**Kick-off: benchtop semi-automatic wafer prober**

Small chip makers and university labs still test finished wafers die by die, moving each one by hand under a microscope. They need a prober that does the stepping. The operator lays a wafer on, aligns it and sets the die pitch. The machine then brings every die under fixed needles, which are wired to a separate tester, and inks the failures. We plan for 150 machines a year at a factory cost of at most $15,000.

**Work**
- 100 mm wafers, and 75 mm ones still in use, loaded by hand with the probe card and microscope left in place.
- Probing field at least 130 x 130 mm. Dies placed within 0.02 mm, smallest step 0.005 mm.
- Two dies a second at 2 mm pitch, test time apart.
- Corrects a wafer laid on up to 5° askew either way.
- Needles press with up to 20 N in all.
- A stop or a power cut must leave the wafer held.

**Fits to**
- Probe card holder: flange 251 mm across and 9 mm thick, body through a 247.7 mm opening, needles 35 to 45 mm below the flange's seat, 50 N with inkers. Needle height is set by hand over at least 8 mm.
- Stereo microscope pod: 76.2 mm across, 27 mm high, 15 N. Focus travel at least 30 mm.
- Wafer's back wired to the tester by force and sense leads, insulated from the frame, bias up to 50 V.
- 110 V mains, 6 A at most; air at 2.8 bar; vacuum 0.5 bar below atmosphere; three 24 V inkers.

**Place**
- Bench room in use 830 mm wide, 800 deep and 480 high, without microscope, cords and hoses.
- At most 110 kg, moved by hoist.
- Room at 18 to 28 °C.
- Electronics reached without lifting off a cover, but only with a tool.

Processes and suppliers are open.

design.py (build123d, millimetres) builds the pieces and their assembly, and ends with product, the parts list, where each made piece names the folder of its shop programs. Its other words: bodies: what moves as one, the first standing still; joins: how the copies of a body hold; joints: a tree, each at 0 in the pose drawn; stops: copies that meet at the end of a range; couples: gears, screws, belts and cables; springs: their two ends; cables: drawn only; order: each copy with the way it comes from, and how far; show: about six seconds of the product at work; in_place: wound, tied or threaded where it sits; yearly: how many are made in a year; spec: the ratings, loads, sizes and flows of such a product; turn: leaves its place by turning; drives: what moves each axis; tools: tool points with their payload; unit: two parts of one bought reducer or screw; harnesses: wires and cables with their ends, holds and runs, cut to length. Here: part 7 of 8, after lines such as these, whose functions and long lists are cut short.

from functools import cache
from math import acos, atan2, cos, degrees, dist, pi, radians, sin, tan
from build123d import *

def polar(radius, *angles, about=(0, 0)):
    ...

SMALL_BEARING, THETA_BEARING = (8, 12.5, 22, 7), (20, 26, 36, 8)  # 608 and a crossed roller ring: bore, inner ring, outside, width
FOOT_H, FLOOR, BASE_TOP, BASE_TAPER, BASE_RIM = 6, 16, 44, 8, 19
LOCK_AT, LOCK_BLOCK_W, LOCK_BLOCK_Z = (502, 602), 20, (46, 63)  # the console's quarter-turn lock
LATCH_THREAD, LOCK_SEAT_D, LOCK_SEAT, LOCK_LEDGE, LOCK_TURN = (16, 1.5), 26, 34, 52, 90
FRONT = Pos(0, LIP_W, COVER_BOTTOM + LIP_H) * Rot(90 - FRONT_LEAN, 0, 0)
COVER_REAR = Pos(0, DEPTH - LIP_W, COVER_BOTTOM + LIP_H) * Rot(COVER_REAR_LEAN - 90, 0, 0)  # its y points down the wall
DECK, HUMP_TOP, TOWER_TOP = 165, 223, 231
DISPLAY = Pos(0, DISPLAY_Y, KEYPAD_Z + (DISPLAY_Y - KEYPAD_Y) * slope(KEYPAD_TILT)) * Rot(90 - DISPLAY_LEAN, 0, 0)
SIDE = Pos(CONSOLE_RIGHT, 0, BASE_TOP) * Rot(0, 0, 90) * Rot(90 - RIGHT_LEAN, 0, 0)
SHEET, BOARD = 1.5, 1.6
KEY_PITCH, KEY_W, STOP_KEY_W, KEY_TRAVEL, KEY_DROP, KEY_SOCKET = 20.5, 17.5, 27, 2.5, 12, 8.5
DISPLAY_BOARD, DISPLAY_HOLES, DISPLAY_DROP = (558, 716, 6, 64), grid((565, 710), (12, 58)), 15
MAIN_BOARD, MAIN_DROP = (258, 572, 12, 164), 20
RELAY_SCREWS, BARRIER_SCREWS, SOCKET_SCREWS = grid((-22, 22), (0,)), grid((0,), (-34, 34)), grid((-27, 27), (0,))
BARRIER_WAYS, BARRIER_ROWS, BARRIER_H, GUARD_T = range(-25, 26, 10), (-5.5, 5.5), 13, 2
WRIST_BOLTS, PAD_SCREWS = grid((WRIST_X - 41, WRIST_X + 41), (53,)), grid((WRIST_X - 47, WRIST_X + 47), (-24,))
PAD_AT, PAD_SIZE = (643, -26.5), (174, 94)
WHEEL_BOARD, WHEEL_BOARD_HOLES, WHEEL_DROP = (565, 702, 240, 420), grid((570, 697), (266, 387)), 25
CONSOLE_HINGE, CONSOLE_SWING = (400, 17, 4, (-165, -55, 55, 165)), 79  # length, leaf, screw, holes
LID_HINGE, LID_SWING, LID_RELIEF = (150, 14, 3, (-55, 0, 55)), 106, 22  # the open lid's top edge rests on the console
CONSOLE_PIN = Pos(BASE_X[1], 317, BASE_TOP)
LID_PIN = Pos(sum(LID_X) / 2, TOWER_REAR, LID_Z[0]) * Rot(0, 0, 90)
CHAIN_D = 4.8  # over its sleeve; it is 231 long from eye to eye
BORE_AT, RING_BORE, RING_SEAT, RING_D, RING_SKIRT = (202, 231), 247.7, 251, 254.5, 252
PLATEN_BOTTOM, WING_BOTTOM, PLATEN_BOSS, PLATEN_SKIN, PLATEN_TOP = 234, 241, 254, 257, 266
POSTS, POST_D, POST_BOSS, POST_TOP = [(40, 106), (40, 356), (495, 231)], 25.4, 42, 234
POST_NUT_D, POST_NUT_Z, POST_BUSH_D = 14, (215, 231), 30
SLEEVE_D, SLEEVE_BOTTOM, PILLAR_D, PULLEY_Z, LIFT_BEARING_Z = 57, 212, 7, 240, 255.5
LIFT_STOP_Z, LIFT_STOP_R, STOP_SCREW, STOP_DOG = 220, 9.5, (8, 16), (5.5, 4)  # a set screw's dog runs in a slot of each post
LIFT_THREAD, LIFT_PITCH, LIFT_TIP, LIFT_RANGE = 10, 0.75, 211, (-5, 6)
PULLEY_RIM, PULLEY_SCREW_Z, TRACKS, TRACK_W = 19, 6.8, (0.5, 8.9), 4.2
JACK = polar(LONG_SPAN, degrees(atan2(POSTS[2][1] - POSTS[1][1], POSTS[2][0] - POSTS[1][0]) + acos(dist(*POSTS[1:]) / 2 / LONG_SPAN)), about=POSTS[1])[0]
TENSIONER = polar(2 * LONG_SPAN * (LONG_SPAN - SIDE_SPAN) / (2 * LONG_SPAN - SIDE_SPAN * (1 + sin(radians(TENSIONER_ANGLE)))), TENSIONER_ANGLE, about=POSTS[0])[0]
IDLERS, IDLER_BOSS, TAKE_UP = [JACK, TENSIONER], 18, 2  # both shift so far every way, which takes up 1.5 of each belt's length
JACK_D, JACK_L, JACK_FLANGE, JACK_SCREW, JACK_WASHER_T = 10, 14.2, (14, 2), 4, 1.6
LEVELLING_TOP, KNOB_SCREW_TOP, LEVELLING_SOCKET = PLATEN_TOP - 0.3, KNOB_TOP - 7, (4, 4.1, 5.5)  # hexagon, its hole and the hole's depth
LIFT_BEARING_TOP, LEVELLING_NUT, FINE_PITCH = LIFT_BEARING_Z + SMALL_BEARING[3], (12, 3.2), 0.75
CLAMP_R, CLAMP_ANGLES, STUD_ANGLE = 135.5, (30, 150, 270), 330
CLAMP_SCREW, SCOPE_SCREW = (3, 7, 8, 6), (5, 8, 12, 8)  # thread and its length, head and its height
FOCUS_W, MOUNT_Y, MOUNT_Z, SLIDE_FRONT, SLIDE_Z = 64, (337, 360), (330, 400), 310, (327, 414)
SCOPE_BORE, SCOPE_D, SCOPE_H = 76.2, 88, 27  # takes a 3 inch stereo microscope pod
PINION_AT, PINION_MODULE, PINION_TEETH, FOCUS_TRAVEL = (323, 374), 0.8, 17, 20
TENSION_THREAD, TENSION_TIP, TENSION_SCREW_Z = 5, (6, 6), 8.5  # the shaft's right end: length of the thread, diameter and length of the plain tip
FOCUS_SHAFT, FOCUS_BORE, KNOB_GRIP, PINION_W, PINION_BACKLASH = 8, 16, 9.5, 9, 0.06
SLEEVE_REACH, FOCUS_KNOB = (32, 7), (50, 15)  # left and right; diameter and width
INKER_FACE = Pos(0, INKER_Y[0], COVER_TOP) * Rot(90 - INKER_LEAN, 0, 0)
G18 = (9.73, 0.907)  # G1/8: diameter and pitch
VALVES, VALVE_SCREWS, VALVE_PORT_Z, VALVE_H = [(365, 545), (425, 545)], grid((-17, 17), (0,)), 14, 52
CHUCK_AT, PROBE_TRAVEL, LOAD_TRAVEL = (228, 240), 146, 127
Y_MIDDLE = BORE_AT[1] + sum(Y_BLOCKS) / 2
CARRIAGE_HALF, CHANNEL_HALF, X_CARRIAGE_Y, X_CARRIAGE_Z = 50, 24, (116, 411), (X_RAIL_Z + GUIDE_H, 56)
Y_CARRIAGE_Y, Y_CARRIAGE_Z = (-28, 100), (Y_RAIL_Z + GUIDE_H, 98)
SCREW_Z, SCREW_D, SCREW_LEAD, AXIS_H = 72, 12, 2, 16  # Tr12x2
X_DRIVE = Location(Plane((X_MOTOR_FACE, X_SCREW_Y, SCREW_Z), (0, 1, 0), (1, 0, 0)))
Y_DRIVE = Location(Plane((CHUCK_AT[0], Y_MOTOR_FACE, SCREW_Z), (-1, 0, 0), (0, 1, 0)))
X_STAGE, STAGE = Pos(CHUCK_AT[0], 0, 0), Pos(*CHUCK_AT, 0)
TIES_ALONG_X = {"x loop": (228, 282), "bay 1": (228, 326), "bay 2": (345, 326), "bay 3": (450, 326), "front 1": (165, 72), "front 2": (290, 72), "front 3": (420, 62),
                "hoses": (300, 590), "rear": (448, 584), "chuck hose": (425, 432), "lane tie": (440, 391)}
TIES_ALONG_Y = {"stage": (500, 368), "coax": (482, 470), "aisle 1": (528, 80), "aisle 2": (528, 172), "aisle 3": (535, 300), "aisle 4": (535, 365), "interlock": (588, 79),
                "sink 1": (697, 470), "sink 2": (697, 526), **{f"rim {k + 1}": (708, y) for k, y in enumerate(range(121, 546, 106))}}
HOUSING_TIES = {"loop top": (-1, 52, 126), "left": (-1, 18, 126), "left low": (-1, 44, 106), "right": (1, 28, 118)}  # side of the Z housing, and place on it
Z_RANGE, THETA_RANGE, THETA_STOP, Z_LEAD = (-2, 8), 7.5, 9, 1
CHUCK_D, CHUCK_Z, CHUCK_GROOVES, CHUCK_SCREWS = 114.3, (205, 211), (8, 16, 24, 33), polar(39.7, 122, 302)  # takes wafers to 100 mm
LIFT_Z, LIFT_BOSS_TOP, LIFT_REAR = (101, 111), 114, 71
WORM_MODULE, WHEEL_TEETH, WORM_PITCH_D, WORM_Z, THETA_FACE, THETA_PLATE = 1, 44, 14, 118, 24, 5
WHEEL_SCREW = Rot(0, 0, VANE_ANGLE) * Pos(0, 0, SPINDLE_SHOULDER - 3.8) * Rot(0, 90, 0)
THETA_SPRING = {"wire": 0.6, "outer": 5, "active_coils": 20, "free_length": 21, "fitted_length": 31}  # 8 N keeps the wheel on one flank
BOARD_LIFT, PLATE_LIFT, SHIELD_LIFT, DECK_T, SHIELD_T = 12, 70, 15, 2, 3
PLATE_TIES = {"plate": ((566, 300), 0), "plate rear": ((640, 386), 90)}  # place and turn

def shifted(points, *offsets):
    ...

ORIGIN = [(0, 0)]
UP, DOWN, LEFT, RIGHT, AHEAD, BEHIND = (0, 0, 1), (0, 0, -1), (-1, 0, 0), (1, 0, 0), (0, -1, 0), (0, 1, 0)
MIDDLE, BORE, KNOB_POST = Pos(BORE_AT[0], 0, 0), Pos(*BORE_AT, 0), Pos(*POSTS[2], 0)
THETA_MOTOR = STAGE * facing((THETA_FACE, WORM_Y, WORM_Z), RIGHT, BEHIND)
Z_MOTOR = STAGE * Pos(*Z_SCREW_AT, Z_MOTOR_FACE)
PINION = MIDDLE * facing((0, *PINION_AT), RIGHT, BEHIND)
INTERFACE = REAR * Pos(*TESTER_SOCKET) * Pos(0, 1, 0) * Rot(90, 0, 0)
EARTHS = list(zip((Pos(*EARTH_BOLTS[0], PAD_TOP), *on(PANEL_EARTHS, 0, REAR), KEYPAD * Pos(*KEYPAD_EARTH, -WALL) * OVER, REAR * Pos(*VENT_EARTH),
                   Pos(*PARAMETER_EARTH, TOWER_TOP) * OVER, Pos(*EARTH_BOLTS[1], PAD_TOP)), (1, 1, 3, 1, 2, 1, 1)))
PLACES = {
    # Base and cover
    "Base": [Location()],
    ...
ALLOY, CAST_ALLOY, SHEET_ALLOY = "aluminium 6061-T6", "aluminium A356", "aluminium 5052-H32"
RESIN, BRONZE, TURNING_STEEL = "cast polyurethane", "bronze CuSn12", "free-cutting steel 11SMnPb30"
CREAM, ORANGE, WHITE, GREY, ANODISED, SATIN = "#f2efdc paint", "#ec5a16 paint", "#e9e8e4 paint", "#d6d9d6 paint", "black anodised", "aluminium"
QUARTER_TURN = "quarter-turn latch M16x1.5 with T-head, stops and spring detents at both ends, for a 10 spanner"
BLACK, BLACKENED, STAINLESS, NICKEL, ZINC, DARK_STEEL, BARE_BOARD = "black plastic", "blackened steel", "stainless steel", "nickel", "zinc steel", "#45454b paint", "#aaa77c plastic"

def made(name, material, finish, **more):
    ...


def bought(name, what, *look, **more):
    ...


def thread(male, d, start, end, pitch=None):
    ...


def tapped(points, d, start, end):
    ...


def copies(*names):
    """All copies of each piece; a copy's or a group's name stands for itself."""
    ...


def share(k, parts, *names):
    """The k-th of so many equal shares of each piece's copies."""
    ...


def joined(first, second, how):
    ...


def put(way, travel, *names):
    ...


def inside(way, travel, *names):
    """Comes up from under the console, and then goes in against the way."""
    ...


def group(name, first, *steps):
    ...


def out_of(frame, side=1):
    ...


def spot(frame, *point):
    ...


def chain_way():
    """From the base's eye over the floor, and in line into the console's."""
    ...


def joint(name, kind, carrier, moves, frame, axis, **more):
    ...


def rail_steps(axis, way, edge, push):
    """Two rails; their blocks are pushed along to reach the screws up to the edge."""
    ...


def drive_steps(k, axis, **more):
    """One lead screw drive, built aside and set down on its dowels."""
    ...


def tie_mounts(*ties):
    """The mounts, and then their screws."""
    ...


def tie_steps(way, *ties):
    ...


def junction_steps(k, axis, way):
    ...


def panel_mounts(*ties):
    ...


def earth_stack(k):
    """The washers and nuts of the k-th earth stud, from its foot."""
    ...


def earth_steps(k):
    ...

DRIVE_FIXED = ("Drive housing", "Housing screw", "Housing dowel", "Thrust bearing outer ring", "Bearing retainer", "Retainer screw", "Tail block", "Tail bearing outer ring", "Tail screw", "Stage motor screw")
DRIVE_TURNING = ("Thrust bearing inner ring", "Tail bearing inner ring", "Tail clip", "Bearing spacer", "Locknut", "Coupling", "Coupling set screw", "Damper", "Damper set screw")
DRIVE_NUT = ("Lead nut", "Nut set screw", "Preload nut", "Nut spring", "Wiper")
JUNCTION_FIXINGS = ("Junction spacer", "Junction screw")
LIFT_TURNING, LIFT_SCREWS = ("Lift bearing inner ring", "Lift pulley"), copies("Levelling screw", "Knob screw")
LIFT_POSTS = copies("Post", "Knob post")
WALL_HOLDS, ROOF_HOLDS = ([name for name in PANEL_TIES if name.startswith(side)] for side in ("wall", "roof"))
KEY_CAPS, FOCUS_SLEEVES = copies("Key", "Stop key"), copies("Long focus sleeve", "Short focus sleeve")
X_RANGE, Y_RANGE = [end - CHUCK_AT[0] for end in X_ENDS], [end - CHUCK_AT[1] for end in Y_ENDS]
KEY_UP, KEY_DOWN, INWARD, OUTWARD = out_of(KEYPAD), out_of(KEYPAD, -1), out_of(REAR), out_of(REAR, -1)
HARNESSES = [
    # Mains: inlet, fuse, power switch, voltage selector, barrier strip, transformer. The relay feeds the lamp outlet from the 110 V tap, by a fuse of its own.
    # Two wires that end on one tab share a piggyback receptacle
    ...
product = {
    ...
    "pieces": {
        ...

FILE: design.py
        **bought("Tag screw", "ISO7045 M2.5x4", NICKEL),
        **bought("Chuck washer", "ISO7089 M2.5", NICKEL),
        **bought("Chuck nut", "ISO10511 M2.5", NICKEL),
        # Platen, posts and lift
        **made("Post foot", ALLOY, ANODISED),
        **bought("Post foot screw", "ISO4762 M5x25", BLACKENED),
        **made("Post", "stainless steel 303", STAINLESS),
        **made("Knob post", "stainless steel 303", STAINLESS),
        **made("Post nut", BRONZE, "bronze", threads=[thread(False, LIFT_THREAD, (0, 0, POST_NUT_Z[1] - POST_NUT_Z[0]), (0, 0, 0), LIFT_PITCH)]),
        **made("Platen", CAST_ALLOY, ORANGE, threads=[*tapped(IDLERS, JACK_SCREW, PLATEN_BOSS, PLATEN_BOSS + 8), *tapped(polar(CLAMP_R, *CLAMP_ANGLES, STUD_ANGLE, about=BORE_AT), 3, PLATEN_TOP, PLATEN_TOP - 7)]),
        **made("Post sleeve", ALLOY, "#a9b2b6 paint"),
        **made("Post bush", BRONZE, "bronze"),
        **bought("Lift stop screw", "dog-point set screw M8 x 16, 45H", BLACKENED, "steel", 4.5, threads=[thread(True, STOP_SCREW[0], (0, 0, 0), (0, 0, STOP_DOG[1] - STOP_SCREW[1]))]),
        **made("Post cap", "stainless steel 303", STAINLESS),
        **bought("Cap screw", "ISO4762 M3x16", BLACKENED),
        **bought("Lift bearing outer ring", "BEARING 608"),
        **bought("Lift bearing inner ring", "BEARING 608"),
        **made("Levelling screw", "alloy steel 42CrMo4", "steel", threads=[thread(True, LIFT_THREAD, (0, 0, PULLEY_Z - 2), (0, 0, LIFT_TIP), LIFT_PITCH),
                                                                           thread(True, SMALL_BEARING[0], (0, 0, LIFT_BEARING_TOP), (0, 0, LEVELLING_TOP), FINE_PITCH)]),
        **made("Levelling nut", "stainless steel 303", STAINLESS, threads=[thread(False, SMALL_BEARING[0], (0, 0, LEVELLING_NUT[1]), (0, 0, 0), FINE_PITCH)]),
        **made("Knob screw", "alloy steel 42CrMo4", "steel", threads=[thread(True, LIFT_THREAD, (0, 0, PULLEY_Z - 2), (0, 0, LIFT_TIP), LIFT_PITCH)]),
        **bought("Lift clip", "DIN6799 6"),
        **bought("Lift pulley", "twin timing pulley 24 teeth, 2 mm pitch, bore 8", SATIN, "aluminium", 6, threads=[thread(False, 2.5, *[(d / 2, 0, PULLEY_SCREW_Z) for d in (PULLEY_RIM, SMALL_BEARING[0])])]),
        **bought("Pulley set screw", "ISO4026 M2.5x5", BLACKENED),
        **bought("Jack pulley", "twin timing idler 24 teeth, 2 mm pitch, plain bore 10", BLACK, "acetal", 3),
        **made("Jack pin", "stainless steel 303", STAINLESS),
        **bought("Jack washer", "thick washer 4.3 x 14 x 1.6", ZINC, "steel", 1.7),
        **bought("Jack screw", "ISO4762 M4x25", BLACKENED),
        **bought("Side belt", "timing belt 564 x 4, 2 mm pitch", "black rubber", "rubber", 5),
        **bought("Rear belt", "timing belt 564 x 4, 2 mm pitch", "black rubber", "rubber", 5),
        **made("Dial", ALLOY, SATIN),
        **made("Lift knob", ALLOY, SATIN),
        **bought("Dial set screw", "ISO4026 M4x8", BLACKENED),
        **made("Dial index", ALLOY, SATIN),
        **bought("Index screw", "ISO7045 M2.5x8", ZINC),
        **made("Platen ring", ALLOY, ANODISED),
        **made("Ring clamp", "stainless spring steel 301", STAINLESS),
        **made("Clamp screw", "stainless steel 303", STAINLESS, threads=[thread(True, 3, (0, 0, 0), (0, 0, -7))]),
        **made("Earth plate", "stainless steel 304", STAINLESS),
        **made("Earth stud", "stainless steel 303", STAINLESS, threads=[thread(True, 3, (0, 0, 0), (0, 0, -6))]),
        **made("Front wear plate", "steel DC01", DARK_STEEL),
        **made("Rear wear plate", "steel DC01", DARK_STEEL),
        **bought("Wear plate screw", "ISO7380 M2.5x6", BLACKENED),
        **made("Corner wear plate", "steel DC01", DARK_STEEL),
        **made("Side wear plate", "steel DC01", DARK_STEEL),
        # Column and focus mount
        **made("Column", CAST_ALLOY, CREAM),
        **bought("Column screw", "ISO4762 M8x35", BLACKENED),
        **bought("Column dowel", "ISO2338 6x20"),
        **made("Arm", ALLOY, CREAM),
        **bought("Arm screw", "ISO4762 M8x35", BLACKENED),
        **made("Column back", SHEET_ALLOY, CREAM),
        **bought("Column back screw", "ISO7380 M3x8", ZINC),
        **made("Focus mount", ALLOY, ANODISED),
        **bought("Mount screw", "ISO4762 M8x25", ZINC),
        **bought("Upright screw", "ISO4026 M6x20", BLACKENED),
        **bought("Upright nut", "ISO4035 M6", BLACKENED),
        **made("Focus rack", "brass C360", "brass"),
        **bought("Rack screw", "ISO4762 M3x12", BLACKENED),
        **made("Focus slide", ALLOY, ANODISED, threads=[thread(False, 5, *[(0, BORE_AT[1] - d / 2, SLIDE_Z[1] - SCOPE_H / 2) for d in (SCOPE_D, SCOPE_BORE)])]),
        **made("Focus gib", "brass C360", "brass"),
        **bought("Gib screw", "ISO4026 M2.5x16", BLACKENED),
        **bought("Gib nut", "ISO4032 M2.5", BLACKENED),
        **bought("Focus stop screw", "ISO4026 M4x20", BLACKENED),
        **made("Focus pinion", TURNING_STEEL, "steel"),
        **made("Focus shaft", "stainless steel 303", STAINLESS, threads=[thread(True, FOCUS_SHAFT, *[(0, 0, FOCUS_W / 2 + SLEEVE_REACH[1] + z) for z in (0, TENSION_THREAD)], FINE_PITCH)]),
        **made("Long focus sleeve", "brass C360", "chrome"),
        **made("Short focus sleeve", "brass C360", "chrome"),
        **bought("Friction washer", "DIN137 M8"),
        **made("Focus knob", ALLOY, ANODISED),
        **made("Tension knob", ALLOY, ANODISED, threads=[thread(False, FOCUS_SHAFT, (0, 0, 0), (0, 0, TENSION_THREAD + 1), FINE_PITCH)]),
        **bought("Focus knob set screw", "ISO4026 M4x16", BLACKENED),
        **made("Scope thumb screw", "stainless steel 303", STAINLESS, threads=[thread(True, 5, (0, 0, 0), (0, 0, -SCOPE_SCREW[1]))]),
        # Inker box and air set
        **made("Inker box", "PA12", WHITE),
        **bought("Inker box screw", "TAPPING 2.9x13", ZINC),
        **bought("Inker jack", "panel jack 4 mm, bush M8x1, 24 V", "#22306e plastic", "PA6", 3, threads=[thread(True, 8, (0, 0, 0), (0, 0, -13), 1)]),
        **bought("Inker jack nut", "ISO4035 M8x1", NICKEL),
        **bought("Inker plug", "insulated socket plug for a 2 mm pin, 24 V 5 A", "#c8101c plastic", "PVC", 1),
        **made("Air manifold", ALLOY, WHITE),
        **bought("Manifold screw", "ISO7380 M4x12", ZINC),
        **bought("Manifold barb", "hose barb M5 with seal ring, for 4 x 2.5 hose", "brass", "brass", 2, threads=[thread(True, 5, (0, 0, 0), (0, 0, -4))]),
        **bought("Vacuum port", "hose barb G1/8 for 6 x 4 hose", "brass", "brass", 7, threads=[thread(True, G18[0], (0, 0, 0), (0, 0, -6), G18[1])]),
        **bought("Regulator body", "miniature filter-regulator G1/8, 10 bar in, 3.4 bar out", "zinc steel", "zinc", 70, threads=[thread(True, G18[0], (12, 0, 0), (19, 0, 0), G18[1]), thread(False, G18[0], (-12, 0, 0), (-5, 0, 0), G18[1]), thread(False, 5, (0, -12, 0), (0, -6, 0)),
                 thread(True, 12, (0, 0, 9), (0, 0, 14), 1), thread(True, 18, (0, 0, -11), (0, 0, -15), 1)]),
        **bought("Regulator cap", "miniature filter-regulator G1/8, 10 bar in, 3.4 bar out", BLACK, "acetal", 3, threads=[thread(False, 12, (0, 0, 9), (0, 0, 14), 1)]),
        **bought("Filter bowl", "miniature filter-regulator G1/8, 10 bar in, 3.4 bar out", "clear", "PC", 4, threads=[thread(False, 18, (0, 0, -11), (0, 0, -15), 1)]),
        **bought("Air gauge", "pressure gauge 21 mm, 0 to 4 bar, M5", BLACK, "steel", 12, threads=[thread(True, 5, (0, 0, 0), (0, 0, -5))]),
        **bought("Air elbow", "swivel elbow G1/8 for 6 mm hose", "chrome", "brass", 22, threads=[thread(True, G18[0], (0, 0, 0), (0, 0, -6), G18[1])]),
        **bought("Solenoid valve", "3/2 solenoid valve M5, universal ports, 24 V 2 W, vacuum to 7 bar", BLACK, "aluminium", 85, threads=[thread(False, 5, (0, 0, VALVE_H), (0, 0, VALVE_H - 6)), *[thread(False, 5, (0, side * 15, VALVE_PORT_Z), (0, side * 9, VALVE_PORT_Z)) for side in (-1, 1)]]),
        **bought("Valve screw", "ISO4762 M3x8", BLACKENED),
        **bought("Valve barb", "hose barb M5 with seal ring, for 4 x 2.5 hose", "brass", "brass", 2, threads=[thread(True, 5, (0, 0, 0), (0, 0, -4))]),
        **bought("Throttle barb", "hose barb M5 with seal ring and 0.2 orifice, for 4 x 2.5 hose", "brass", "brass", 2, threads=[thread(True, 5, (0, 0, 0), (0, 0, -4))]),
        **bought("Vent filter", "sintered exhaust filter M5", "bronze", "bronze", 3, threads=[thread(True, 5, (0, 0, 0), (0, 0, -4))]),
        # Power supply
        **bought("Transformer", "mains transformer with leads, 110 V (tap for 220) to 9 V and 18 V, 300 VA", "#26282a paint", "steel", 7600),
        **made("Warning plate", SHEET_ALLOY, "#d81e48 paint"),
        **made("Transformer bracket", "steel DC01", "zinc steel"),
        **bought("Core bolt", "ISO4762 M5x80", ZINC),
        **bought("Core nut", "ISO7040 M5", ZINC),
        **bought("Transformer screw", "ISO4762 M5x12", ZINC),
        **bought("Board spacer", "hexagon spacer M3 x 12, stud and tapped hole", NICKEL, "brass", 2.5, threads=[thread(True, 3, (0, 0, 0), (0, 0, -6)), thread(False, 3, (0, 0, BOARD_LIFT), (0, 0, BOARD_LIFT - 7))]),
        **made("Supply board", "FR4", "green plastic"),
        **bought("Capacitor", "snap-in electrolytic capacitor 22000 uF 40 V, 35 x 62", "#1d4a78 plastic", "aluminium", 80),

        **bought("Plate spacer", "hexagon spacer M3 x 70, stud and tapped hole", NICKEL, "brass", 14.7, threads=[thread(True, 3, (0, 0, 0), (0, 0, -6)), thread(False, 3, (0, 0, PLATE_LIFT), (0, 0, PLATE_LIFT - 7))]),
        **made("Regulator plate", SHEET_ALLOY, SATIN),
        **bought("Drive winding fuse", "fuse block with M3 insert and slow 8 A fuse 6.3 x 32", BLACK, "bakelite", 9, threads=tapped(ORIGIN, 3, 0, 4.5)),
        **bought("Logic winding fuse", "fuse block with M3 insert and slow 5 A fuse 6.3 x 32", BLACK, "bakelite", 9, threads=tapped(ORIGIN, 3, 0, 4.5)),
        **bought("Fuse block screw", "ISO7045 M3x5", ZINC),
        **bought("Rectifier", "bridge rectifier GBJ1502, 200 V 15 A", BLACK, "epoxy", 7),
        **bought("Logic regulator", "voltage regulator LT1083CP-5, 5 V 7.5 A, TO-3P with insulating pad and bush", BLACK, "epoxy", 6),
        **bought("Package screw", "ISO7045 M3x10", ZINC),
        **bought("Plate nut", "ISO4032 M3", ZINC),
        **bought("Shield spacer", "hexagon spacer M3 x 15, stud and tapped hole", NICKEL, "brass", 3.1, threads=[thread(True, 3, (0, 0, 0), (0, 0, -6)), thread(False, 3, (0, 0, SHIELD_LIFT), (0, 0, SHIELD_LIFT - 7))]),
        **made("Supply shield", "acrylic", "clear"),
        **bought("Shield screw", "ISO7045 M3x8", ZINC),
        **made("Driver board", "FR4", "green plastic"),
        **bought("Driver board screw", "ISO7045 M3x6", ZINC),
        **made("Heat sink", "aluminium 6063-T6", ANODISED),
        **bought("Heat sink screw", "ISO4762 M5x80", BLACKENED),
        **bought("Motor driver", "unipolar chopper chip of the SLA7070MPRT series, ZIP-23, 46 V", BLACK, "epoxy", 6),
        **bought("Motor driver screw", "ISO7045 M3x10", ZINC),
        **bought("Interlock switch", "reed switch in a flange case 23 x 14 x 6 with leads, 100 V 0.5 A", BLACK, "PA6", 3),
        **bought("Interlock screw", "ISO7045 M3x12", ZINC),
        **bought("Spares box", "clear box 112 x 48 x 30 with press-in lid", "clear", "PS", 31),
        **bought("Spares lid", "clear box 112 x 48 x 30 with press-in lid", "clear", "PS", 13),
        **bought("Spares pouch", "pouch of spare fuses and seals", "#3457b2 plastic", "LDPE", 15),
        # Console
        **made("Console", RESIN, CREAM),
        **bought("Console hinge fixed leaf", "piano hinge 400 x 34 x 1.5", NICKEL, "steel", 100),
        **bought("Console hinge moving leaf", "piano hinge 400 x 34 x 1.5", NICKEL, "steel", 85),
        **bought("Base hinge screw", "ISO7380 M4x10", ZINC),
        **bought("Wall hinge screw", "ISO7380 M4x10", ZINC),
        **bought("Wall hinge nut", "CLINCH M4"),
        **bought("Chain eye", "cranked crimp eye M4 for a 5 mm chain", ZINC, "steel", 4.5),
        **bought("Chain foot screw", "ISO7380 M4x10", ZINC),
        **bought("Chain head screw", "TAPPING 3.9x13", ZINC),
        **bought("Interlock magnet", "block magnet 20 x 8 x 5", NICKEL, "NdFeB", 6),
        **made("Lock block", RESIN, CREAM),
        **bought("Lock stud", QUARTER_TURN, ZINC, "steel", 11),
        **bought("Lock housing", QUARTER_TURN, ZINC, "steel", 23, threads=[thread(True, LATCH_THREAD[0], (0, 0, LOCK_SEAT), (0, 0, BASE_TOP), LATCH_THREAD[1])]),
        **made("Keypad plate", SHEET_ALLOY, GREY),
        **bought("Keypad earth stud", "STUD M4x18", GREY),
        **bought("Keypad stud", "STUD M3x10", GREY),
        **bought("Keypad washer", "ISO7089 M3", ZINC),
        **bought("Keypad nut", "ISO4032 M3", ZINC),
        **bought("Key board stud", "STUD M3x6", GREY),
        **bought("Key board spacer", "hexagon spacer M3 x 12, tapped through", NICKEL, "brass", 1.9, threads=[thread(False, 3, (0, 0, KEY_DROP), (0, 0, 0))]),
        **made("Key board", "FR4", BARE_BOARD),
        **bought("Key board screw", "ISO7045 M3x6", ZINC),
        **bought("Key switch", "key switch 15 x 15 with changeover contact and return spring, 2.5 travel, 24 V 0.1 A", BLACK, "PA6", 2),
        **bought("Key stem", "key switch 15 x 15 with changeover contact and return spring, 2.5 travel, 24 V 0.1 A", BLACK, "acetal", 0.5),
        **made("Key", "ABS", "#eadcb4 plastic"),
        **made("Stop key", "ABS", "#d80c10 plastic"),
        **made("Window", "acrylic", "#22060c plastic"),
        **bought("Display switch", "miniature toggle switch, bush M6x0.75, 125 V 6 A", "chrome", "zinc", 5, threads=[thread(True, 6, (0, 0, 0), (0, 0, 7), 0.75)]),
        **bought("Display switch nut", "ISO4035 M6x0.75", NICKEL),
        **bought("Display wall screw", "ISO10642 M3x10", ZINC),
        **bought("Display spacer", "hexagon spacer M3 x 15, tapped through", NICKEL, "brass", 2.4, threads=[thread(False, 3, (0, 0, DISPLAY_DROP), (0, 0, 0))]),
        **made("Display board", "FR4", BARE_BOARD),
        **bought("Display board screw", "ISO7045 M3x6", ZINC),
        **bought("Main wall screw", "ISO7380 M3x10", ZINC),
        **bought("Main board spacer", "hexagon spacer M3 x 20, tapped through", NICKEL, "brass", 3.2, threads=[thread(False, 3, (0, 0, MAIN_DROP), (0, 0, 0))]),
        **made("Main board", "FR4", BARE_BOARD),
        **bought("Main board screw", "ISO7045 M3x6", ZINC),
        **made("Parameter panel", ALLOY, ANODISED),
        **bought("Panel screw", "ISO7380 M3x16", ZINC),
        **bought("Panel washer", "ISO7089 M3", ZINC),
        **bought("Panel nut", "ISO4032 M3", ZINC),
        **bought("Parameter earth screw", "ISO7380 M4x16", ZINC),
        **bought("Thumbwheel switch", "thumbwheel switch, four BCD decades, snap-in, board pins", BLACK, "PC", 32),
        **bought("Mode switch", "miniature toggle switch, bush M6x0.75, 125 V 6 A", "chrome", "zinc", 5, threads=[thread(True, 6, (0, 0, 0), (0, 0, 7), 0.75)]),
        **bought("Mode switch nut", "ISO4035 M6x0.75", NICKEL),
        **bought("Thumbwheel spacer", "hexagon spacer M3 x 25, tapped through", NICKEL, "brass", 4.0, threads=[thread(False, 3, (0, 0, WHEEL_DROP), (0, 0, 0))]),
        **bought("Thumbwheel panel screw", "ISO7380 M3x12", ZINC),
        **made("Thumbwheel board", "FR4", "green plastic"),
        **bought("Thumbwheel board screw", "ISO7045 M3x6", ZINC),
        **made("Lid", RESIN, ORANGE),
        **bought("Lid hinge fixed leaf", "piano hinge 150 x 28 x 1.5", NICKEL, "steel", 34),
        **bought("Lid hinge moving leaf", "piano hinge 150 x 28 x 1.5", NICKEL, "steel", 29),
        **bought("Panel hinge screw", "ISO7380 M3x5", ZINC),
        **bought("Lid hinge nut", "CLINCH M3"),
        **bought("Lid hinge screw", "ISO7380 M3x8", ZINC),
        **made("Rear panel", SHEET_ALLOY, SATIN),
        **made("Vent plate", SHEET_ALLOY, ANODISED),
        **bought("Rear panel screw", "ISO7380 M3x10", ZINC),
        **bought("Rear panel washer", "ISO7089 M3", ZINC),
        **bought("Rear panel nut", "ISO4032 M3", ZINC),
        **bought("Mains inlet", "IEC C14 inlet with line filter and screw flange, 250 V 6 A", "zinc steel", "steel", 45),
        **bought("Inlet screw", "ISO7380 M3x8", ZINC),
        **bought("Inlet nut", "ISO4032 M3", ZINC),
        **bought("Lamp outlet", "panel outlet NEMA 5-15R, snap-in, 125 V", BLACK, "PA6", 20),
        **bought("Selector switch", "rotary mains selector switch 250 V 6 A, set by screwdriver, bush M10x0.75", BLACK, "bakelite", 70, threads=[thread(True, 10, (0, 0, -SHEET), (0, 0, 6), 0.75)]),
        **bought("Selector nut", "ISO4035 M10x0.75", NICKEL),
        **bought("Fuse holder", "panel fuse holder with 6 A fuse, bush M12x1", "#e0481a plastic", "bakelite", 15, threads=[thread(True, 12, (0, 0, -SHEET), (0, 0, 7), 1)]),
        **bought("Lamp fuse holder", "panel fuse holder with 1 A fuse, bush M12x1", BLACK, "bakelite", 15, threads=[thread(True, 12, (0, 0, -SHEET), (0, 0, 7), 1)]),
        **bought("Fuse holder nut", "ISO4035 M12x1", NICKEL),
        **bought("Power switch", "toggle switch with 4.8 tabs, bush M12x0.75, 250 V 10 A", "chrome", "zinc", 24, threads=[thread(True, 12, (0, 0, 0), (0, 0, 10), 0.75)]),
        **bought("Power switch nut", "ISO4035 M12x0.75", NICKEL),
        **bought("Lamp relay", "relay with two M3 inserts in its flange, coil 5 V, contact 250 V 10 A", BLACK, "PC", 80, threads=tapped(RELAY_SCREWS, 3, 0, 4)),
        **bought("Barrier strip", "barrier terminal strip, six ways, M3 inserts, 300 V 15 A", "#8c8482 plastic", "PBT", 45, threads=tapped(BARRIER_SCREWS, 3, 0, BARRIER_H)),
        **bought("Rear part screw", "ISO7380 M3x6", ZINC),
        **made("Terminal guard", "acrylic", "clear"),
        **bought("Guard screw", "ISO7045 M3x8", ZINC),
        **bought("Panel earth screw", "ISO7380 M4x12", ZINC),
        **bought("Vent earth screw", "ISO7380 M4x12", ZINC),
        **bought("Panel tie mount", "self-adhesive cable tie mount 16 x 10 x 6", BLACK, "PA6", 0.7),
        **bought("Tester socket", "edge connector 2 x 10 ways, 3.96 pitch, with board ledge and M3 inserts", BLACK, "PBT", 20, threads=[*tapped(SOCKET_SCREWS, 3, 0, 8), *[thread(False, 3, (x, 1, 22), (x, 7, 22)) for x, _ in SOCKET_SCREWS]]),
        **bought("Socket screw", "ISO7380 M3x8", ZINC),
        **made("Interface board", "FR4", "green plastic"),
        **bought("Interface board screw", "ISO7045 M3x6", ZINC),
        **made("Wrist bracket", SHEET_ALLOY, CREAM),
        **bought("Wrist bracket screw", "ISO4762 M5x20", BLACKENED),
        **bought("Wrist bracket washer", "wide washer 5.3 x 15 x 1.2, DIN 9021", ZINC, "steel", 1.4),
        **bought("Wrist bracket nut", "ISO4032 M5", ZINC),
        **bought("Wrist earth washer", "toothed lock washer 5.3 x 10, DIN 6797 A", ZINC, "steel", 0.2),
        **bought("Wrist earth nut", "ISO4035 M5", ZINC),
        **bought("Wrist pad", "vinyl-covered wrist rest 174 x 94 on a board, two M4 inserts", "#17191c plastic", "PVC", 130, threads=tapped(shifted(PAD_SCREWS, (-PAD_AT[0], -PAD_AT[1])), 4, 0, 8)),
        **bought("Pad screw", "ISO7045 M4x12", ZINC),
    },
    "bodies": {
        "frame": ["Base-1"],
        "x screw": copies("X lead screw", "X motor shaft", *share(0, 2, *DRIVE_TURNING)),
        "x carriage": copies("X carriage", "X guide block", "X block screw", "X nut bracket", "X bracket screw", *share(0, 2, *DRIVE_NUT), "Y rail", "Y rail screw", "Y motor case", "Y buffer",
                             "Y limit sensor", "Y sensor screw", "Y junction board", *share(0, 2, *JUNCTION_FIXINGS), *share(1, 2, *DRIVE_FIXED), *tie_mounts("carriage", "flank", "y loop")),
        "y screw": copies("Y lead screw", "Y motor shaft", *share(1, 2, *DRIVE_TURNING)),
        "y carriage": copies("Y carriage", "Y guide block", "Y block screw", "Y nut bracket", "Y bracket screw", *share(1, 2, *DRIVE_NUT), "Z housing", "Tower label", "Z housing screw", "Z jack", "Z jack nut",
                             "Spindle bush", "Z nut", "Z nut screw", "Guide pin", "Z home sensor", "Z sensor screw", "Z junction board", *share(1, 2, *JUNCTION_FIXINGS), *tie_mounts(*HOUSING_TIES)),
        "z screw": copies("Z motor screw shaft"),
        "lift": copies("Lift bracket", "Z motor case", "Z motor screw", "Guide bush", "Theta bearing outer ring", "Theta retainer", "Theta retainer screw", "Theta motor case", "Theta motor screw",
                       "Theta stop pin", "Spring post-2", "Theta spring", "Theta home sensor", "Theta sensor screw"),
        "worm": copies("Worm", "Theta motor shaft", "Worm set screw"),
        "chuck": copies("Spindle", "Spindle cap", "Spindle cap screw", "Theta bearing inner ring", "Worm wheel", "Wheel set screw", "Theta vane", "Vane screw", "Spring post-1",
                        "Insulator", "Insulator dowel", "Insulator washer", "Insulator screw", "Chuck barb", "Chuck seal", "Chuck", "Chuck screw", "Chuck washer", "Chuck nut",
                        "Chuck tag", "Tag washer", "Tag screw", *tie_mounts("insulator")),
        "platen": copies("Platen", "Post sleeve", "Post bush", "Lift stop screw", "Post cap", "Cap screw", "Lift bearing outer ring", "Jack pin", "Jack washer", "Jack screw", "Side belt", "Rear belt",
                         "Dial index", "Index screw", "Platen ring", "Ring clamp", "Clamp screw", "Earth plate", "Earth stud", "Front wear plate", "Rear wear plate", "Wear plate screw", "Corner wear plate", "Side wear plate"),
        "front lift screw": copies(LIFT_SCREWS[0], *share(0, 3, *LIFT_TURNING), "Levelling nut-1"),
        "rear lift screw": copies(LIFT_SCREWS[1], *share(1, 3, *LIFT_TURNING), "Levelling nut-2"),
        "lift knob": copies(LIFT_SCREWS[2], *share(2, 3, *LIFT_TURNING), "Lift clip", "Pulley set screw", "Dial", "Lift knob", "Dial set screw"),
        "jack pulley": ["Jack pulley-1"],
        "tensioner": ["Jack pulley-2"],
        "focus slide": copies("Focus slide", "Focus gib", "Gib screw", "Gib nut", "Focus stop screw", *FOCUS_SLEEVES, "Friction washer", "Scope thumb screw"),
        "focus knobs": copies("Focus shaft", "Focus pinion", "Focus knob", "Tension knob", "Focus knob set screw"),
        "console": copies("Console", "Console hinge moving leaf", "Wall hinge screw", "Wall hinge nut", "Chain eye-2", "Chain head screw", "Keypad plate", "Keypad stud", "Keypad nut", "Key board stud",
                          "Key board spacer", "Key board", "Key board screw", "Key switch", "Window", "Display switch", "Display wall screw", "Display spacer", "Display board",
                          "Display board screw", "Main wall screw", "Main board spacer", "Main board", "Main board screw", "Parameter panel", "Panel screw", "Panel nut",
                          "Thumbwheel switch", "Mode switch", "Thumbwheel spacer", "Thumbwheel panel screw", "Thumbwheel board", "Thumbwheel board screw", "Lid hinge fixed leaf",
                          "Panel hinge screw", "Rear panel", "Vent plate", "Rear panel screw", "Rear panel nut", "Mains inlet", "Lamp outlet", "Selector switch", "Fuse holder",
                          "Power switch", "Lamp relay", "Barrier strip", "Rear part screw", "Tester socket", "Socket screw", "Interface board", "Interface board screw",
                          "Display switch nut", "Mode switch nut", "Selector nut", "Lamp fuse holder", "Fuse holder nut", "Power switch nut",
                          "Terminal guard", "Guard screw", "Panel earth screw", "Keypad earth stud", "Vent earth screw", "Parameter earth screw",
                          *[copy for k in range(1, len(EARTHS) - 1) for copy in earth_stack(k)], "Keypad washer", "Panel washer", "Rear panel washer", "Inlet screw", "Inlet nut",
                          *panel_mounts("panel", *WALL_HOLDS, *ROOF_HOLDS), "Interlock magnet", "Lock block",
                          "Wrist bracket", "Wrist bracket screw", "Wrist bracket washer", "Wrist bracket nut", "Wrist earth washer", "Wrist earth nut", "Wrist pad", "Pad screw"),
        "console lock": copies("Lock stud"),
        "lid": copies("Lid", "Lid hinge moving leaf", "Lid hinge nut", "Lid hinge screw"),
        **{cap.lower(): [cap, stem] for cap, stem in zip(KEY_CAPS, copies("Key stem"))},
    },
    # Set screws, the jack screws and the screws on the stage take locking compound, and the G threads sealant; only their threads are listed
    "joins": [
        *joined("Asset plate", "Cover", "glue"), *joined("Rating plate", "Cover", "glue"), *joined("Service plate", "Cover", "glue"), *joined("Tower label", "Z housing", "glue"),
        *[join for k, axis in ((1, "X"), (2, "Y")) for join in (
            [f"Lead nut-{k}", f"{axis} nut bracket-1", "press"], [f"Tail bearing inner ring-{k}", f"{axis} lead screw-1", "press"])],
        *[[wiper, nut, "press"] for k in (0, 1) for wiper, nut in zip(share(k, 2, "Wiper"), share(k, 2, "Lead nut", "Preload nut"))],
        *[[dowel, seat, "press"] for k, seat in enumerate(("Base-1", "X carriage-1")) for dowel in share(k, 2, "Housing dowel")], *joined("Column dowel", "Base", "press"),
        *joined("Spindle bush", "Z housing", "glue"), *joined("Guide pin", "Z housing", "press"), *joined("Guide bush", "Lift bracket", "glue"), *joined("Insulator dowel", "Spindle", "press"),
        *[[ring, seat, "glue"] for ring, seat in zip(copies("X buffer", "Y buffer"), ("Bearing retainer-1", "Tail block-1", "Bearing retainer-3", "Tail block-2"))],
        *joined("Theta stop pin", "Lift bracket", "press"), *joined("Theta bearing inner ring", "Spindle", "press"),
        *[[post, copy, "press"] for k, post in enumerate(LIFT_POSTS) for copy in share(k, 3, "Post foot", "Post nut")], *joined("Post bush", "Post sleeve", "press"),
        ["Lift bearing inner ring-3", "Knob screw-1", "press"],
        *joined("Corner wear plate", "Platen", "glue"), *joined("Side wear plate", "Platen", "glue"),
        *joined("Focus pinion", "Focus shaft", "press"), *[[sleeve, "Focus slide-1", "press"] for sleeve in FOCUS_SLEEVES],
        *joined("Motor driver", "Driver board", "solder"), *joined("Capacitor", "Supply board", "solder"), *joined("Warning plate", "Transformer", "glue"),
        *joined("Spares box", "Base", "rests"), *joined("Spares pouch", "Spares box", "rests"), *joined("Inker plug", "Cover", "rests"),
        *[[stud, "Keypad plate-1", "press"] for stud in copies("Keypad stud", "Key board stud", "Keypad earth stud")], *joined("Key switch", "Key board", "solder"),
        *[[cap, stem, "press"] for cap, stem in zip(KEY_CAPS, copies("Key stem"))],
        *joined("Window", "Console", "glue"), *joined("Wall hinge nut", "Console hinge moving leaf", "press"), *joined("Lid hinge nut", "Lid hinge moving leaf", "press"),
        *joined("Thumbwheel switch", "Parameter panel", "snap"), *joined("Thumbwheel switch", "Thumbwheel board", "solder"),
        *joined("Lamp outlet", "Rear panel", "snap"),
        *[[mount, wall, "glue"] for wall, holds in (("Rear panel-1", ["panel"]), ("Console-1", WALL_HOLDS + ROOF_HOLDS), ("Cover-1", ["cover"])) for mount in panel_mounts(*holds)],
        *joined("Interlock magnet", "Console", "glue"), *joined("Lock block", "Console", "glue"),
        *joined("Display switch", "Display board", "solder"), *joined("Mode switch", "Thumbwheel board", "solder"), *joined("Tester socket", "Interface board", "solder"),
    ],
    "joints": [
        # Only the loading stroke, past the probing field, needs the Y axis at the front; the lane sensor sees to it
        joint("x axis", "slide", "frame", "x carriage", X_STAGE * Pos(0, Y_MIDDLE, X_CARRIAGE_Z[0]), RIGHT, range=X_RANGE, after={"y axis": Y_RANGE[0]}),
        joint("x screw", "hinge", "frame", "x screw", X_DRIVE, RIGHT),
        joint("y axis", "slide", "x carriage", "y carriage", STAGE * Pos(0, 0, Y_CARRIAGE_Z[0]), BEHIND, range=Y_RANGE),
        joint("y screw", "hinge", "x carriage", "y screw", Y_DRIVE, BEHIND),
        joint("z axis", "slide", "y carriage", "lift", STAGE * Pos(0, 0, LIFT_Z[1]), UP, range=Z_RANGE),
        joint("z screw", "hinge", "lift", "z screw", Z_MOTOR, UP),
        joint("theta", "hinge", "lift", "chuck", STAGE * Pos(0, 0, LIFT_Z[1]), UP, range=[-THETA_RANGE, THETA_RANGE]),
        joint("worm", "hinge", "lift", "worm", THETA_MOTOR, RIGHT),
        joint("platen height", "slide", "frame", "platen", KNOB_POST * Pos(0, 0, POST_TOP), UP, range=LIFT_RANGE),
        joint("lift knob", "hinge", "platen", "lift knob", KNOB_POST * Pos(0, 0, PLATEN_BOSS), UP),
        joint("jack pulley", "hinge", "platen", "jack pulley", Pos(*JACK, PULLEY_Z), UP),
        joint("tensioner", "hinge", "platen", "tensioner", Pos(*TENSIONER, PULLEY_Z), UP),
        joint("rear lift screw", "hinge", "platen", "rear lift screw", Pos(*POSTS[1], PLATEN_BOSS), UP),
        joint("front lift screw", "hinge", "platen", "front lift screw", Pos(*POSTS[0], PLATEN_BOSS), UP),
        joint("focus", "slide", "frame", "focus slide", MIDDLE * Pos(0, MOUNT_Y[0], PINION_AT[1]), UP, range=[-FOCUS_TRAVEL, FOCUS_TRAVEL], holds_by=["Friction washer-2", "Tension knob-1"]),
        joint("focus knobs", "hinge", "focus slide", "focus knobs", PINION, RIGHT),
        joint("console lock", "hinge", "frame", "console lock", Pos(*LOCK_AT, BASE_TOP), UP, range=[0, LOCK_TURN], holds_by=["Lock housing-1", "Lock stud-1"]),
        joint("console", "hinge", "frame", "console", CONSOLE_PIN, BEHIND, range=[0, CONSOLE_SWING], after={"console lock": LOCK_TURN}),
        joint("lid", "hinge", "console", "lid", LID_PIN, LEFT, range=[0, LID_SWING]),
        *[joint(cap.lower(), "slide", "console", cap.lower(), place, KEY_DOWN, range=[0, KEY_TRAVEL], holds_by=[f"Key switch-{k + 1}", f"Key stem-{k + 1}"])
          for k, (cap, place) in enumerate(zip(KEY_CAPS, PLACES["Key stem"]))],
    ],
    "stops": [
        *[{"joint": "focus", "at": end, "between": ["Focus stop screw-1", "Focus mount-1"]} for end in (-FOCUS_TRAVEL, FOCUS_TRAVEL)],
        *[{"joint": "platen height", "at": end, "between": ["Lift stop screw-3", "Knob post-1"]} for end in LIFT_RANGE],
        *[{"joint": "console lock", "at": end, "between": ["Lock stud-1", "Lock housing-1"]} for end in (0, LOCK_TURN)],
        {"joint": "console", "at": 0, "between": ["Console-1", "Base-1"]},
        {"joint": "lid", "at": LID_SWING, "between": ["Lid-1", "Console-1"]},
    ],
    "couples": [
        *[{"follows": f"{axis} screw", "drive": f"{axis} axis", "ratio": -360 / SCREW_LEAD, "between": [f"{axis.upper()} lead screw-1", nut]}
          for k, axis in enumerate("xy") for nut in share(k, 2, "Lead nut", "Preload nut")],
        {"follows": "z screw", "drive": "z axis", "ratio": -360 / Z_LEAD, "between": ["Z motor screw shaft-1", "Z nut-1"], "unit": True},
        {"follows": "worm", "drive": "theta", "ratio": -WHEEL_TEETH, "between": ["Worm-1", "Worm wheel-1"]},
        {"follows": "lift knob", "drive": "platen height", "ratio": 360 / LIFT_PITCH, "between": ["Knob screw-1", "Post nut-3"]},
        {"follows": "jack pulley", "drive": "lift knob", "between": ["Jack pulley-1", "Lift pulley-3"], "belt": "Rear belt-2"},
        {"follows": "rear lift screw", "drive": "jack pulley", "between": ["Lift pulley-2", "Jack pulley-1"], "belt": "Rear belt-1"},
        {"follows": "front lift screw", "drive": "rear lift screw", "between": ["Lift pulley-1", "Lift pulley-2"], "belt": "Side belt-1"},
        {"follows": "tensioner", "drive": "rear lift screw", "between": ["Jack pulley-2", "Lift pulley-2"], "belt": "Side belt-1"},
        {"follows": "rear lift screw", "drive": "platen height", "ratio": 360 / LIFT_PITCH, "between": ["Levelling screw-2", "Post nut-2"]},
        {"follows": "front lift screw", "drive": "platen height", "ratio": 360 / LIFT_PITCH, "between": ["Levelling screw-1", "Post nut-1"]},
        {"follows": "focus knobs", "drive": "focus", "ratio": -360 / (pi * PINION_MODULE * PINION_TEETH), "between": ["Focus pinion-1", "Focus rack-1"]},
    ],
    "springs": [
        *[{"copy": "Theta spring-1", "from": ["chuck", spot(place)], "to": ["lift", spot(place, 0, 0, THETA_SPRING["fitted_length"])]} for place in PLACES["Theta spring"]],
    ],
    # Supplies
    #   Mains     110 V, 6 A fuse (220 V, 3 A) inlet, fuse, switch, selector; feeds the 300 VA transformer, and the lamp outlet by its 1 A fuse and relay
    #   +24V      24 V, 6.3 A fuse             18 V winding, slow 8 A fuse, bridge, supply board, relay; cable Drive supply
    #   X24, Y24  24 V, 3.15 and 2.5 A fuses   from +24V on the driver board; commons of the X and Y motors
    #   Z24, T24  24 V, 1.6 and 1.25 A fuses   from +24V on the driver board; commons of the Z and theta motors
    #   COILS24   24 V, 2 A fuse               from +24V on the driver board; valves and inkers
    #   SENSE24   24 V, 0.25 A fuse            from +24V on the driver board; sensors
    #   GUARD24   24 V, 0.1 A fuse             ahead of the relay on the supply board; its coil, in series with console interlock, run latch and stop key
    #   +5V       5 V, 2.5 A fuse              9 V winding, slow 5 A fuse, bridge, supply board, regulator; cable Logic supply, then the ribbons
    # Loads and inputs
    #   X motor, 2 A                           driver 1, driver board J3         cable X drive
    #   Y, Z and theta motors, 1.5, 1, 0.7 A   drivers 2 to 4, driver board J4   cable Stage, the junction boards, their own leads
    #   Release and blow valves, 0.1 A each    driver board J5                   cable Valves; with no current the chuck keeps its vacuum
    #   Three inkers, 0.5 A each               driver board J6                   cable Inker jacks
    #   Lamp relay, 5 V                        main board J7                     cable Relay coil
    #   X limits                               optocouplers, driver board J3     cable X drive
    #   Lane sensor                            optocoupler, driver board J3      cable X drive; gates on the main board bar the steps that lead into the cover
    #   Y limits, Z home, theta home           optocouplers, driver board J4     cable Stage, the junction boards, their own leads
    #   Edge sensor                            optocoupler, driver board J6      cable Inker jacks
    #   Chuck force and sense, 60 V DC, 0.5 A  two triaxial jacks in the cover   coaxial leads in cable Stage; a higher bias needs an interlocked dark box over the bare chuck
    #   Stop key                               its break contact drops the 24 V relay, as does a broken lead, and a latch keeps it off; Key ribbon, cable Logic supply
    #   Console interlock                      supply board J4, drops the 24 V relay; cable X drive
    #   Earth                                  inlet to lamp outlet and rear panel; cables Outlet earth, Inlet earth
    #                                          rear panel to base, keypad plate and wrist bracket; cables Mains, Keypad earth
    #                                          rear panel to vent plate, and on to the parameter panel; cables Vent earth, Parameter earth
    #                                          base to the shells of the chuck's jacks; cable Jack earth
    # The console's lock takes a spanner, as it guards the mains terminals.
    "cables": [{"d": CHAIN_D, "finish": "#33363a plastic", "through": chain_way()}],
    "harnesses": HARNESSES,
    # Running torque is half the holding torque, and a third of that at top speed; screws and worm pass on 30%, and lock themselves
    # X and Y push only with what their couplings pass before they slip, 0.15 Nm: 85 N after the drag of preload nut (0.035 Nm), wipers and bearings (0.025 Nm), and 140 N with no drag.
    # With guides and cable loop they need 0.08 Nm; at top speed their motors give 0.2 and 0.17 Nm. The axes are homed again after a slip.
    # Z lifts 18 N of weight at top speed, which also keeps its screw on one flank, and slows to 3 mm/s for the last 0.2, where the needles add 20 N
    "drives": [
        {"joint": "x axis", "by": ["X motor case-1", "X motor shaft-1"], "rated": 85, "peak": 140, "speed": 50, "brake": False},
        {"joint": "y axis", "by": ["Y motor case-1", "Y motor shaft-1"], "rated": 85, "peak": 140, "speed": 50, "brake": False},
        {"joint": "z axis", "by": ["Z motor case-1", "Z motor screw shaft-1"], "rated": 120, "peak": 240, "speed": 15, "brake": False},
        {"joint": "theta", "by": ["Theta motor case-1", "Theta motor shaft-1"], "rated": 0.39, "peak": 0.78, "speed": 20, "brake": False},
    ],
    "tools": [{"on": "Chuck-1", "at": [*CHUCK_AT, CHUCK_Z[1]], "payload_kg": 2},  # a wafer and the needles' force
              {"on": "Focus slide-1", "at": [*BORE_AT, SLIDE_Z[1]], "payload_kg": 1.5}],
    "order": [
        {"put": ["Base-1"]}, put(DOWN, 20, "Foot"), *tie_steps(UP, *TIES_ALONG_X, *TIES_ALONG_Y),
        put(UP, 50, "Earth bolt"), *earth_steps(0), *earth_steps(6), put(UP, 50, "Glide sheet"), put(UP, 50, "Glide sheet screw"),
        # Stage
        *rail_steps("X", RIGHT, CHUCK_AT[0] + 55, 120),
        put(UP, 60, "X limit sensor", "Lane sensor"), put(UP, 60, "X sensor screw"),
        *drive_steps(0, "X"),
        group("x carriage", "X carriage", *tie_steps(DOWN, "carriage"), *tie_steps(LEFT, "flank", "y loop"), *junction_steps(0, "Y", LEFT)),
        put(UP, 80, "@x carriage"), put(UP, 60, "X block screw", "X bracket screw"),
        *rail_steps("Y", BEHIND, CHUCK_AT[1] + 55, 65),
        put(UP, 60, "Y limit sensor"), put(UP, 60, "Y sensor screw"),
        *drive_steps(1, "Y", aside={"Y guide block-1": [0, -10, 0], "Y guide block-2": [0, 10, 0]}),
        put(UP, 40, "Y carriage"), put(UP, 40, "Y block screw", "Y bracket screw", "Z home sensor", "Z nut"), put(UP, 40, "Z sensor screw", "Z nut screw"), *junction_steps(1, "Z", UP),
        # Z and theta unit
        {"group": "theta motor", "steps": [{"put": copies("Theta motor case", "Theta motor shaft")}, put(LEFT, 30, "Worm"), put(AHEAD, 20, "Worm set screw")]},
        group("lift", "Lift bracket", put(UP, 20, "Guide bush"), put(UP, 40, "Theta bearing outer ring", "Theta bearing inner ring"),
              put(UP, 40, "Theta retainer", "Theta home sensor", "Theta stop pin"), put(UP, 40, "Theta retainer screw", "Theta sensor screw", "Spring post-2"),
              put(RIGHT, 50, "@theta motor"), put(LEFT, 20, "Theta motor screw"),
              {"put": copies("Worm wheel"), "path": [[0, 1.9, 0], [0, 0, 30]]}, put(UP, 30, "Theta vane"), put(UP, 30, "Vane screw", "Spring post-1"),
              put(UP, 60, "Z motor case", "Z motor screw shaft"), put(DOWN, 40, "Z motor screw")),
        *[group(jack, jack, put(DOWN, 30, nut)) for jack, nut in zip(copies("Z jack"), copies("Z jack nut"))],
        group("spindle", "Spindle", put(UP, 20, "Insulator dowel")),
        group("z unit", "Z housing", put(UP, 50, "Spindle bush", "Guide pin"), put((-1, -1, 0), 40, "Tower label"), *[put(UP, 100, f"@{jack}") for jack in copies("Z jack")],
              *tie_steps(LEFT, "loop top", "left", "left low"), *tie_steps(RIGHT, "right"), put(DOWN, 60, "@lift"), put(UP, 100, "@spindle"), put(DOWN, 20, "Spindle cap"), put(DOWN, 20, "Spindle cap screw"),
              put(out_of(WHEEL_SCREW), 60, "Wheel set screw"), {"put": copies("Theta spring"), "path": [[0, 0, 7], [0, -60, 0]]}),
        # The guide bush floats in its retaining compound until the pin has lined it up with the spindle. The Z screw is run into its nut as the unit is let down
        put(UP, 60, "@z unit"), put(UP, 70, "Z housing screw"),
        group("insulator", "Insulator", put(out_of(PLACES["Chuck barb"][0]), 40, "Chuck barb"), *tie_steps(DOWN, "insulator")),
        group("chuck", "Chuck", *[put(DOWN, 15, name) for name in ("Chuck tag", "Tag washer", "Tag screw")]),
        put(UP, 30, "@insulator"), put(UP, 30, "Insulator washer", "Chuck seal"), put(UP, 30, "Insulator screw"), put(UP, 30, "@chuck"), put(UP, 30, "Chuck screw"),
        # The chuck is then run under a dial gauge, set parallel to the travel within 0.01 by the three jacks, and locked
        put(DOWN, 15, "Chuck washer"), put(DOWN, 15, "Chuck nut"),
        # Valves and power supply
        put(UP, 80, "Solenoid valve"), put(UP, 80, "Valve screw", "Vent filter"),
        *[{"put": [copy], "path": [[12 * v for v in out_of(place)], [0, 0, 80]]} for name in ("Throttle barb", "Valve barb") for copy, place in zip(copies(name), PLACES[name])],
        group("transformer", "Transformer", put(BEHIND, 40, *share(0, 2, "Transformer bracket")), put(AHEAD, 40, *share(1, 2, "Transformer bracket")),
              put(AHEAD, 100, "Core bolt"), put(BEHIND, 40, "Core nut"), put(UP, 20, "Warning plate")),
        put(UP, 120, "@transformer"), put(UP, 130, "Transformer screw"),
        group("supply board", "Supply board", put(UP, 20, "Capacitor")), group("driver board", "Driver board", put(UP, 20, "Motor driver")),
        group("regulator plate", "Regulator plate", put(UP, 20, "Drive winding fuse", "Logic winding fuse"), put(DOWN, 20, "Fuse block screw"), *tie_steps(UP, *PLATE_TIES), put(DOWN, 20, "Plate nut")),
        *[put(UP, 130, name) for name in ("Board spacer", "@driver board", "Driver board screw", "Heat sink", "Heat sink screw")], put(LEFT, 20, "Motor driver screw"),
        put(LEFT, 20, "Rectifier", "Logic regulator"), put(LEFT, 20, "Package screw"),
        *[put(UP, 130, name) for name in ("Interlock switch", "Interlock screw", "@supply board", "Plate spacer", "@regulator plate", "Shield spacer", "Supply shield", "Shield screw",
                                          "Spares box", "Spares pouch", "Spares lid")],
        # Posts, column and cover
        *[step for k, post in enumerate(LIFT_POSTS, 1) for step in (group(f"post {k}", f"Post foot-{k}", put(UP, 100, post), put(UP, 30, f"Post nut-{k}")), put(UP, 100, f"@post {k}"))],
        put(UP, 100, "Post foot screw", "Cover pillar"),
        put(UP, 40, "Column dowel"), put(UP, 100, "Column"), {"put": copies("Column screw"), "path": [[0, 0, 45], [0, 80, 0]]},
        group("air set", "Air manifold", put(DOWN, 20, "Manifold barb"), put(LEFT, 20, "Vacuum port"), put(LEFT, 40, "Regulator body", "Regulator cap", "Filter bowl"),
              put(AHEAD, 50, "Air gauge"), put(LEFT, 20, "Air elbow")),
        group("inker box", "Inker box", put(out_of(INKER_FACE), 30, "Inker jack"), inside(out_of(INKER_FACE, -1), 20, "Inker jack nut")),
        group("cover", "Cover", put(out_of(FRONT), 20, "Asset plate", "Rating plate", "Service plate"), put(out_of(COVER_REAR, -1), 20, *panel_mounts("cover")),
              put(out_of(COVER_REAR), 30, "Chuck jack"), put(out_of(COVER_REAR, -1), 20, "Jack earth tag"), put(out_of(COVER_REAR, -1), 20, "Chuck jack nut"),
              put(UP, 30, "@air set"), put(UP, 30, "@inker box"), put(DOWN, 140, "Manifold screw", "Inker box screw")),
        # Console
        group("key board", "Key board", *[put(KEY_UP, 30, *share(k, len(KEY_CAPS), "Key switch", "Key stem")) for k in range(len(KEY_CAPS))]),
        group("keypad", "Keypad plate", put(KEY_UP, 20, "Keypad stud", "Key board stud", "Keypad earth stud"), put(KEY_DOWN, 20, "Key board spacer")),
        group("parameter panel", "Parameter panel", put(UP, 40, "Thumbwheel switch"), put(DOWN, 40, "Mode switch"), put(DOWN, 40, "Thumbwheel spacer"), put(UP, 20, "Thumbwheel panel screw", "Mode switch nut"),
              put(UP, 30, "Parameter earth screw"), *earth_steps(5),
              put(UP, 20, "Lid hinge fixed leaf", "Lid hinge moving leaf"), put(UP, 30, "Panel hinge screw"), put(AHEAD, 10, "Lid hinge nut")),
        group("rear panel", "Rear panel", put(OUTWARD, 60, "Mains inlet", "Lamp outlet"), put(INWARD, 60, "Selector switch", "Fuse holder", "Lamp fuse holder", "Power switch", "Lamp relay", "Barrier strip"),
              put(OUTWARD, 30, "Rear part screw", "Selector nut", "Fuse holder nut", "Power switch nut", "Panel earth screw", "Inlet screw"),
              put(INWARD, 60, "Inlet nut"), *earth_steps(1), *earth_steps(2), *[put(INWARD, 30, copy) for copy in (*panel_mounts("panel"), "Terminal guard", "Guard screw")]),
        group("vent", "Vent plate", put(INWARD, 20, "Tester socket"), put(OUTWARD, 20, "Socket screw", "Vent earth screw"), *earth_steps(4)),
        group("wrist rest", "Wrist bracket", put(UP, 20, "Wrist pad"), put(DOWN, 50, "Pad screw")),
        group("console", "Console",
              put(KEY_UP, 90, "@keypad"), put(KEY_DOWN, 20, "Keypad washer"), put(KEY_DOWN, 20, "Keypad nut"), *earth_steps(3),
              put(KEY_DOWN, 150, "@key board"), put(KEY_DOWN, 130, "Key board screw"), put(KEY_UP, 30, *KEY_CAPS),
              put(UP, 50, "@parameter panel"), put(UP, 30, "Panel screw"), put(DOWN, 190, "Panel washer"), put(DOWN, 190, "Panel nut"),
              inside(out_of(DISPLAY, -1), 5, "Display spacer"), put(out_of(DISPLAY), 30, "Display wall screw"),
              group("window", "Window", put(out_of(DISPLAY, -1), 30, "Display switch"), put(out_of(DISPLAY), 30, "Display switch nut")), put(out_of(DISPLAY), 40, "@window"),
              inside(out_of(DISPLAY, -1), 5, "Display board"), inside(out_of(DISPLAY, -1), 20, "Display board screw"), put(DOWN, 190, "Thumbwheel board"), put(DOWN, 190, "Thumbwheel board screw"),
              put(UP, 40, "Lid"), put(BEHIND, 30, "Lid hinge screw"),
              put(OUTWARD, 70, "@rear panel"), put(OUTWARD, 50, "@vent"), put(OUTWARD, 30, "Rear panel screw"), inside(INWARD, 65, "Rear panel washer"), inside(INWARD, 65, "Rear panel nut"),
              inside(INWARD, 45, "Interface board"), {"put": copies("Interface board screw"), "path": [[10 * v for v in out_of(INTERFACE)], [45 * v for v in INWARD], [0, 0, -TOWER_TOP]]},
              put(out_of(SIDE, -1), 15, *panel_mounts(*WALL_HOLDS)), put(DOWN, 190, *panel_mounts(*ROOF_HOLDS)), put(INWARD, 20, "Lock block"),
              put(out_of(FRONT), 60, "@wrist rest"), put(out_of(FRONT), 25, "Wrist bracket screw"),
              *[put(out_of(FRONT, -1), 15, name) for name in ("Interlock magnet", "Wrist bracket washer", "Wrist bracket nut", "Wrist earth washer", "Wrist earth nut")],
              put(out_of(SIDE, -1), 15, "Main board spacer"), put(out_of(SIDE), 20, "Main wall screw"), inside(out_of(SIDE, -1), 3, "Main board"), inside(out_of(SIDE, -1), 20, "Main board screw")),
        put(UP, 30, "Console hinge fixed leaf", "Console hinge moving leaf"), put(UP, 30, "Base hinge screw"), put(out_of(SIDE, -1), 15, "Wall hinge nut"),
        put(UP, 60, "Chain eye-1"), put(UP, 60, "Chain foot screw"), put(UP, 220, "@console"), put(out_of(SIDE), 20, "Wall hinge screw"),
        *[{"put": [copy], "path": [[0, 0, -drop], [-250, 0, 0], [0, 0, 80]]} for copy, drop in (("Chain eye-2", 4), ("Chain head screw-1", 16))],
        {**put(DOWN, 50, "Lock housing", "Lock stud"), "turn": {"at": [*LOCK_AT, BASE_TOP], "axis": UP, "angle": LOCK_TURN}},
        put(UP, 330, "@cover"), put(BEHIND, 30, "Cover screw"), put(UP, 30, "Inker plug"),
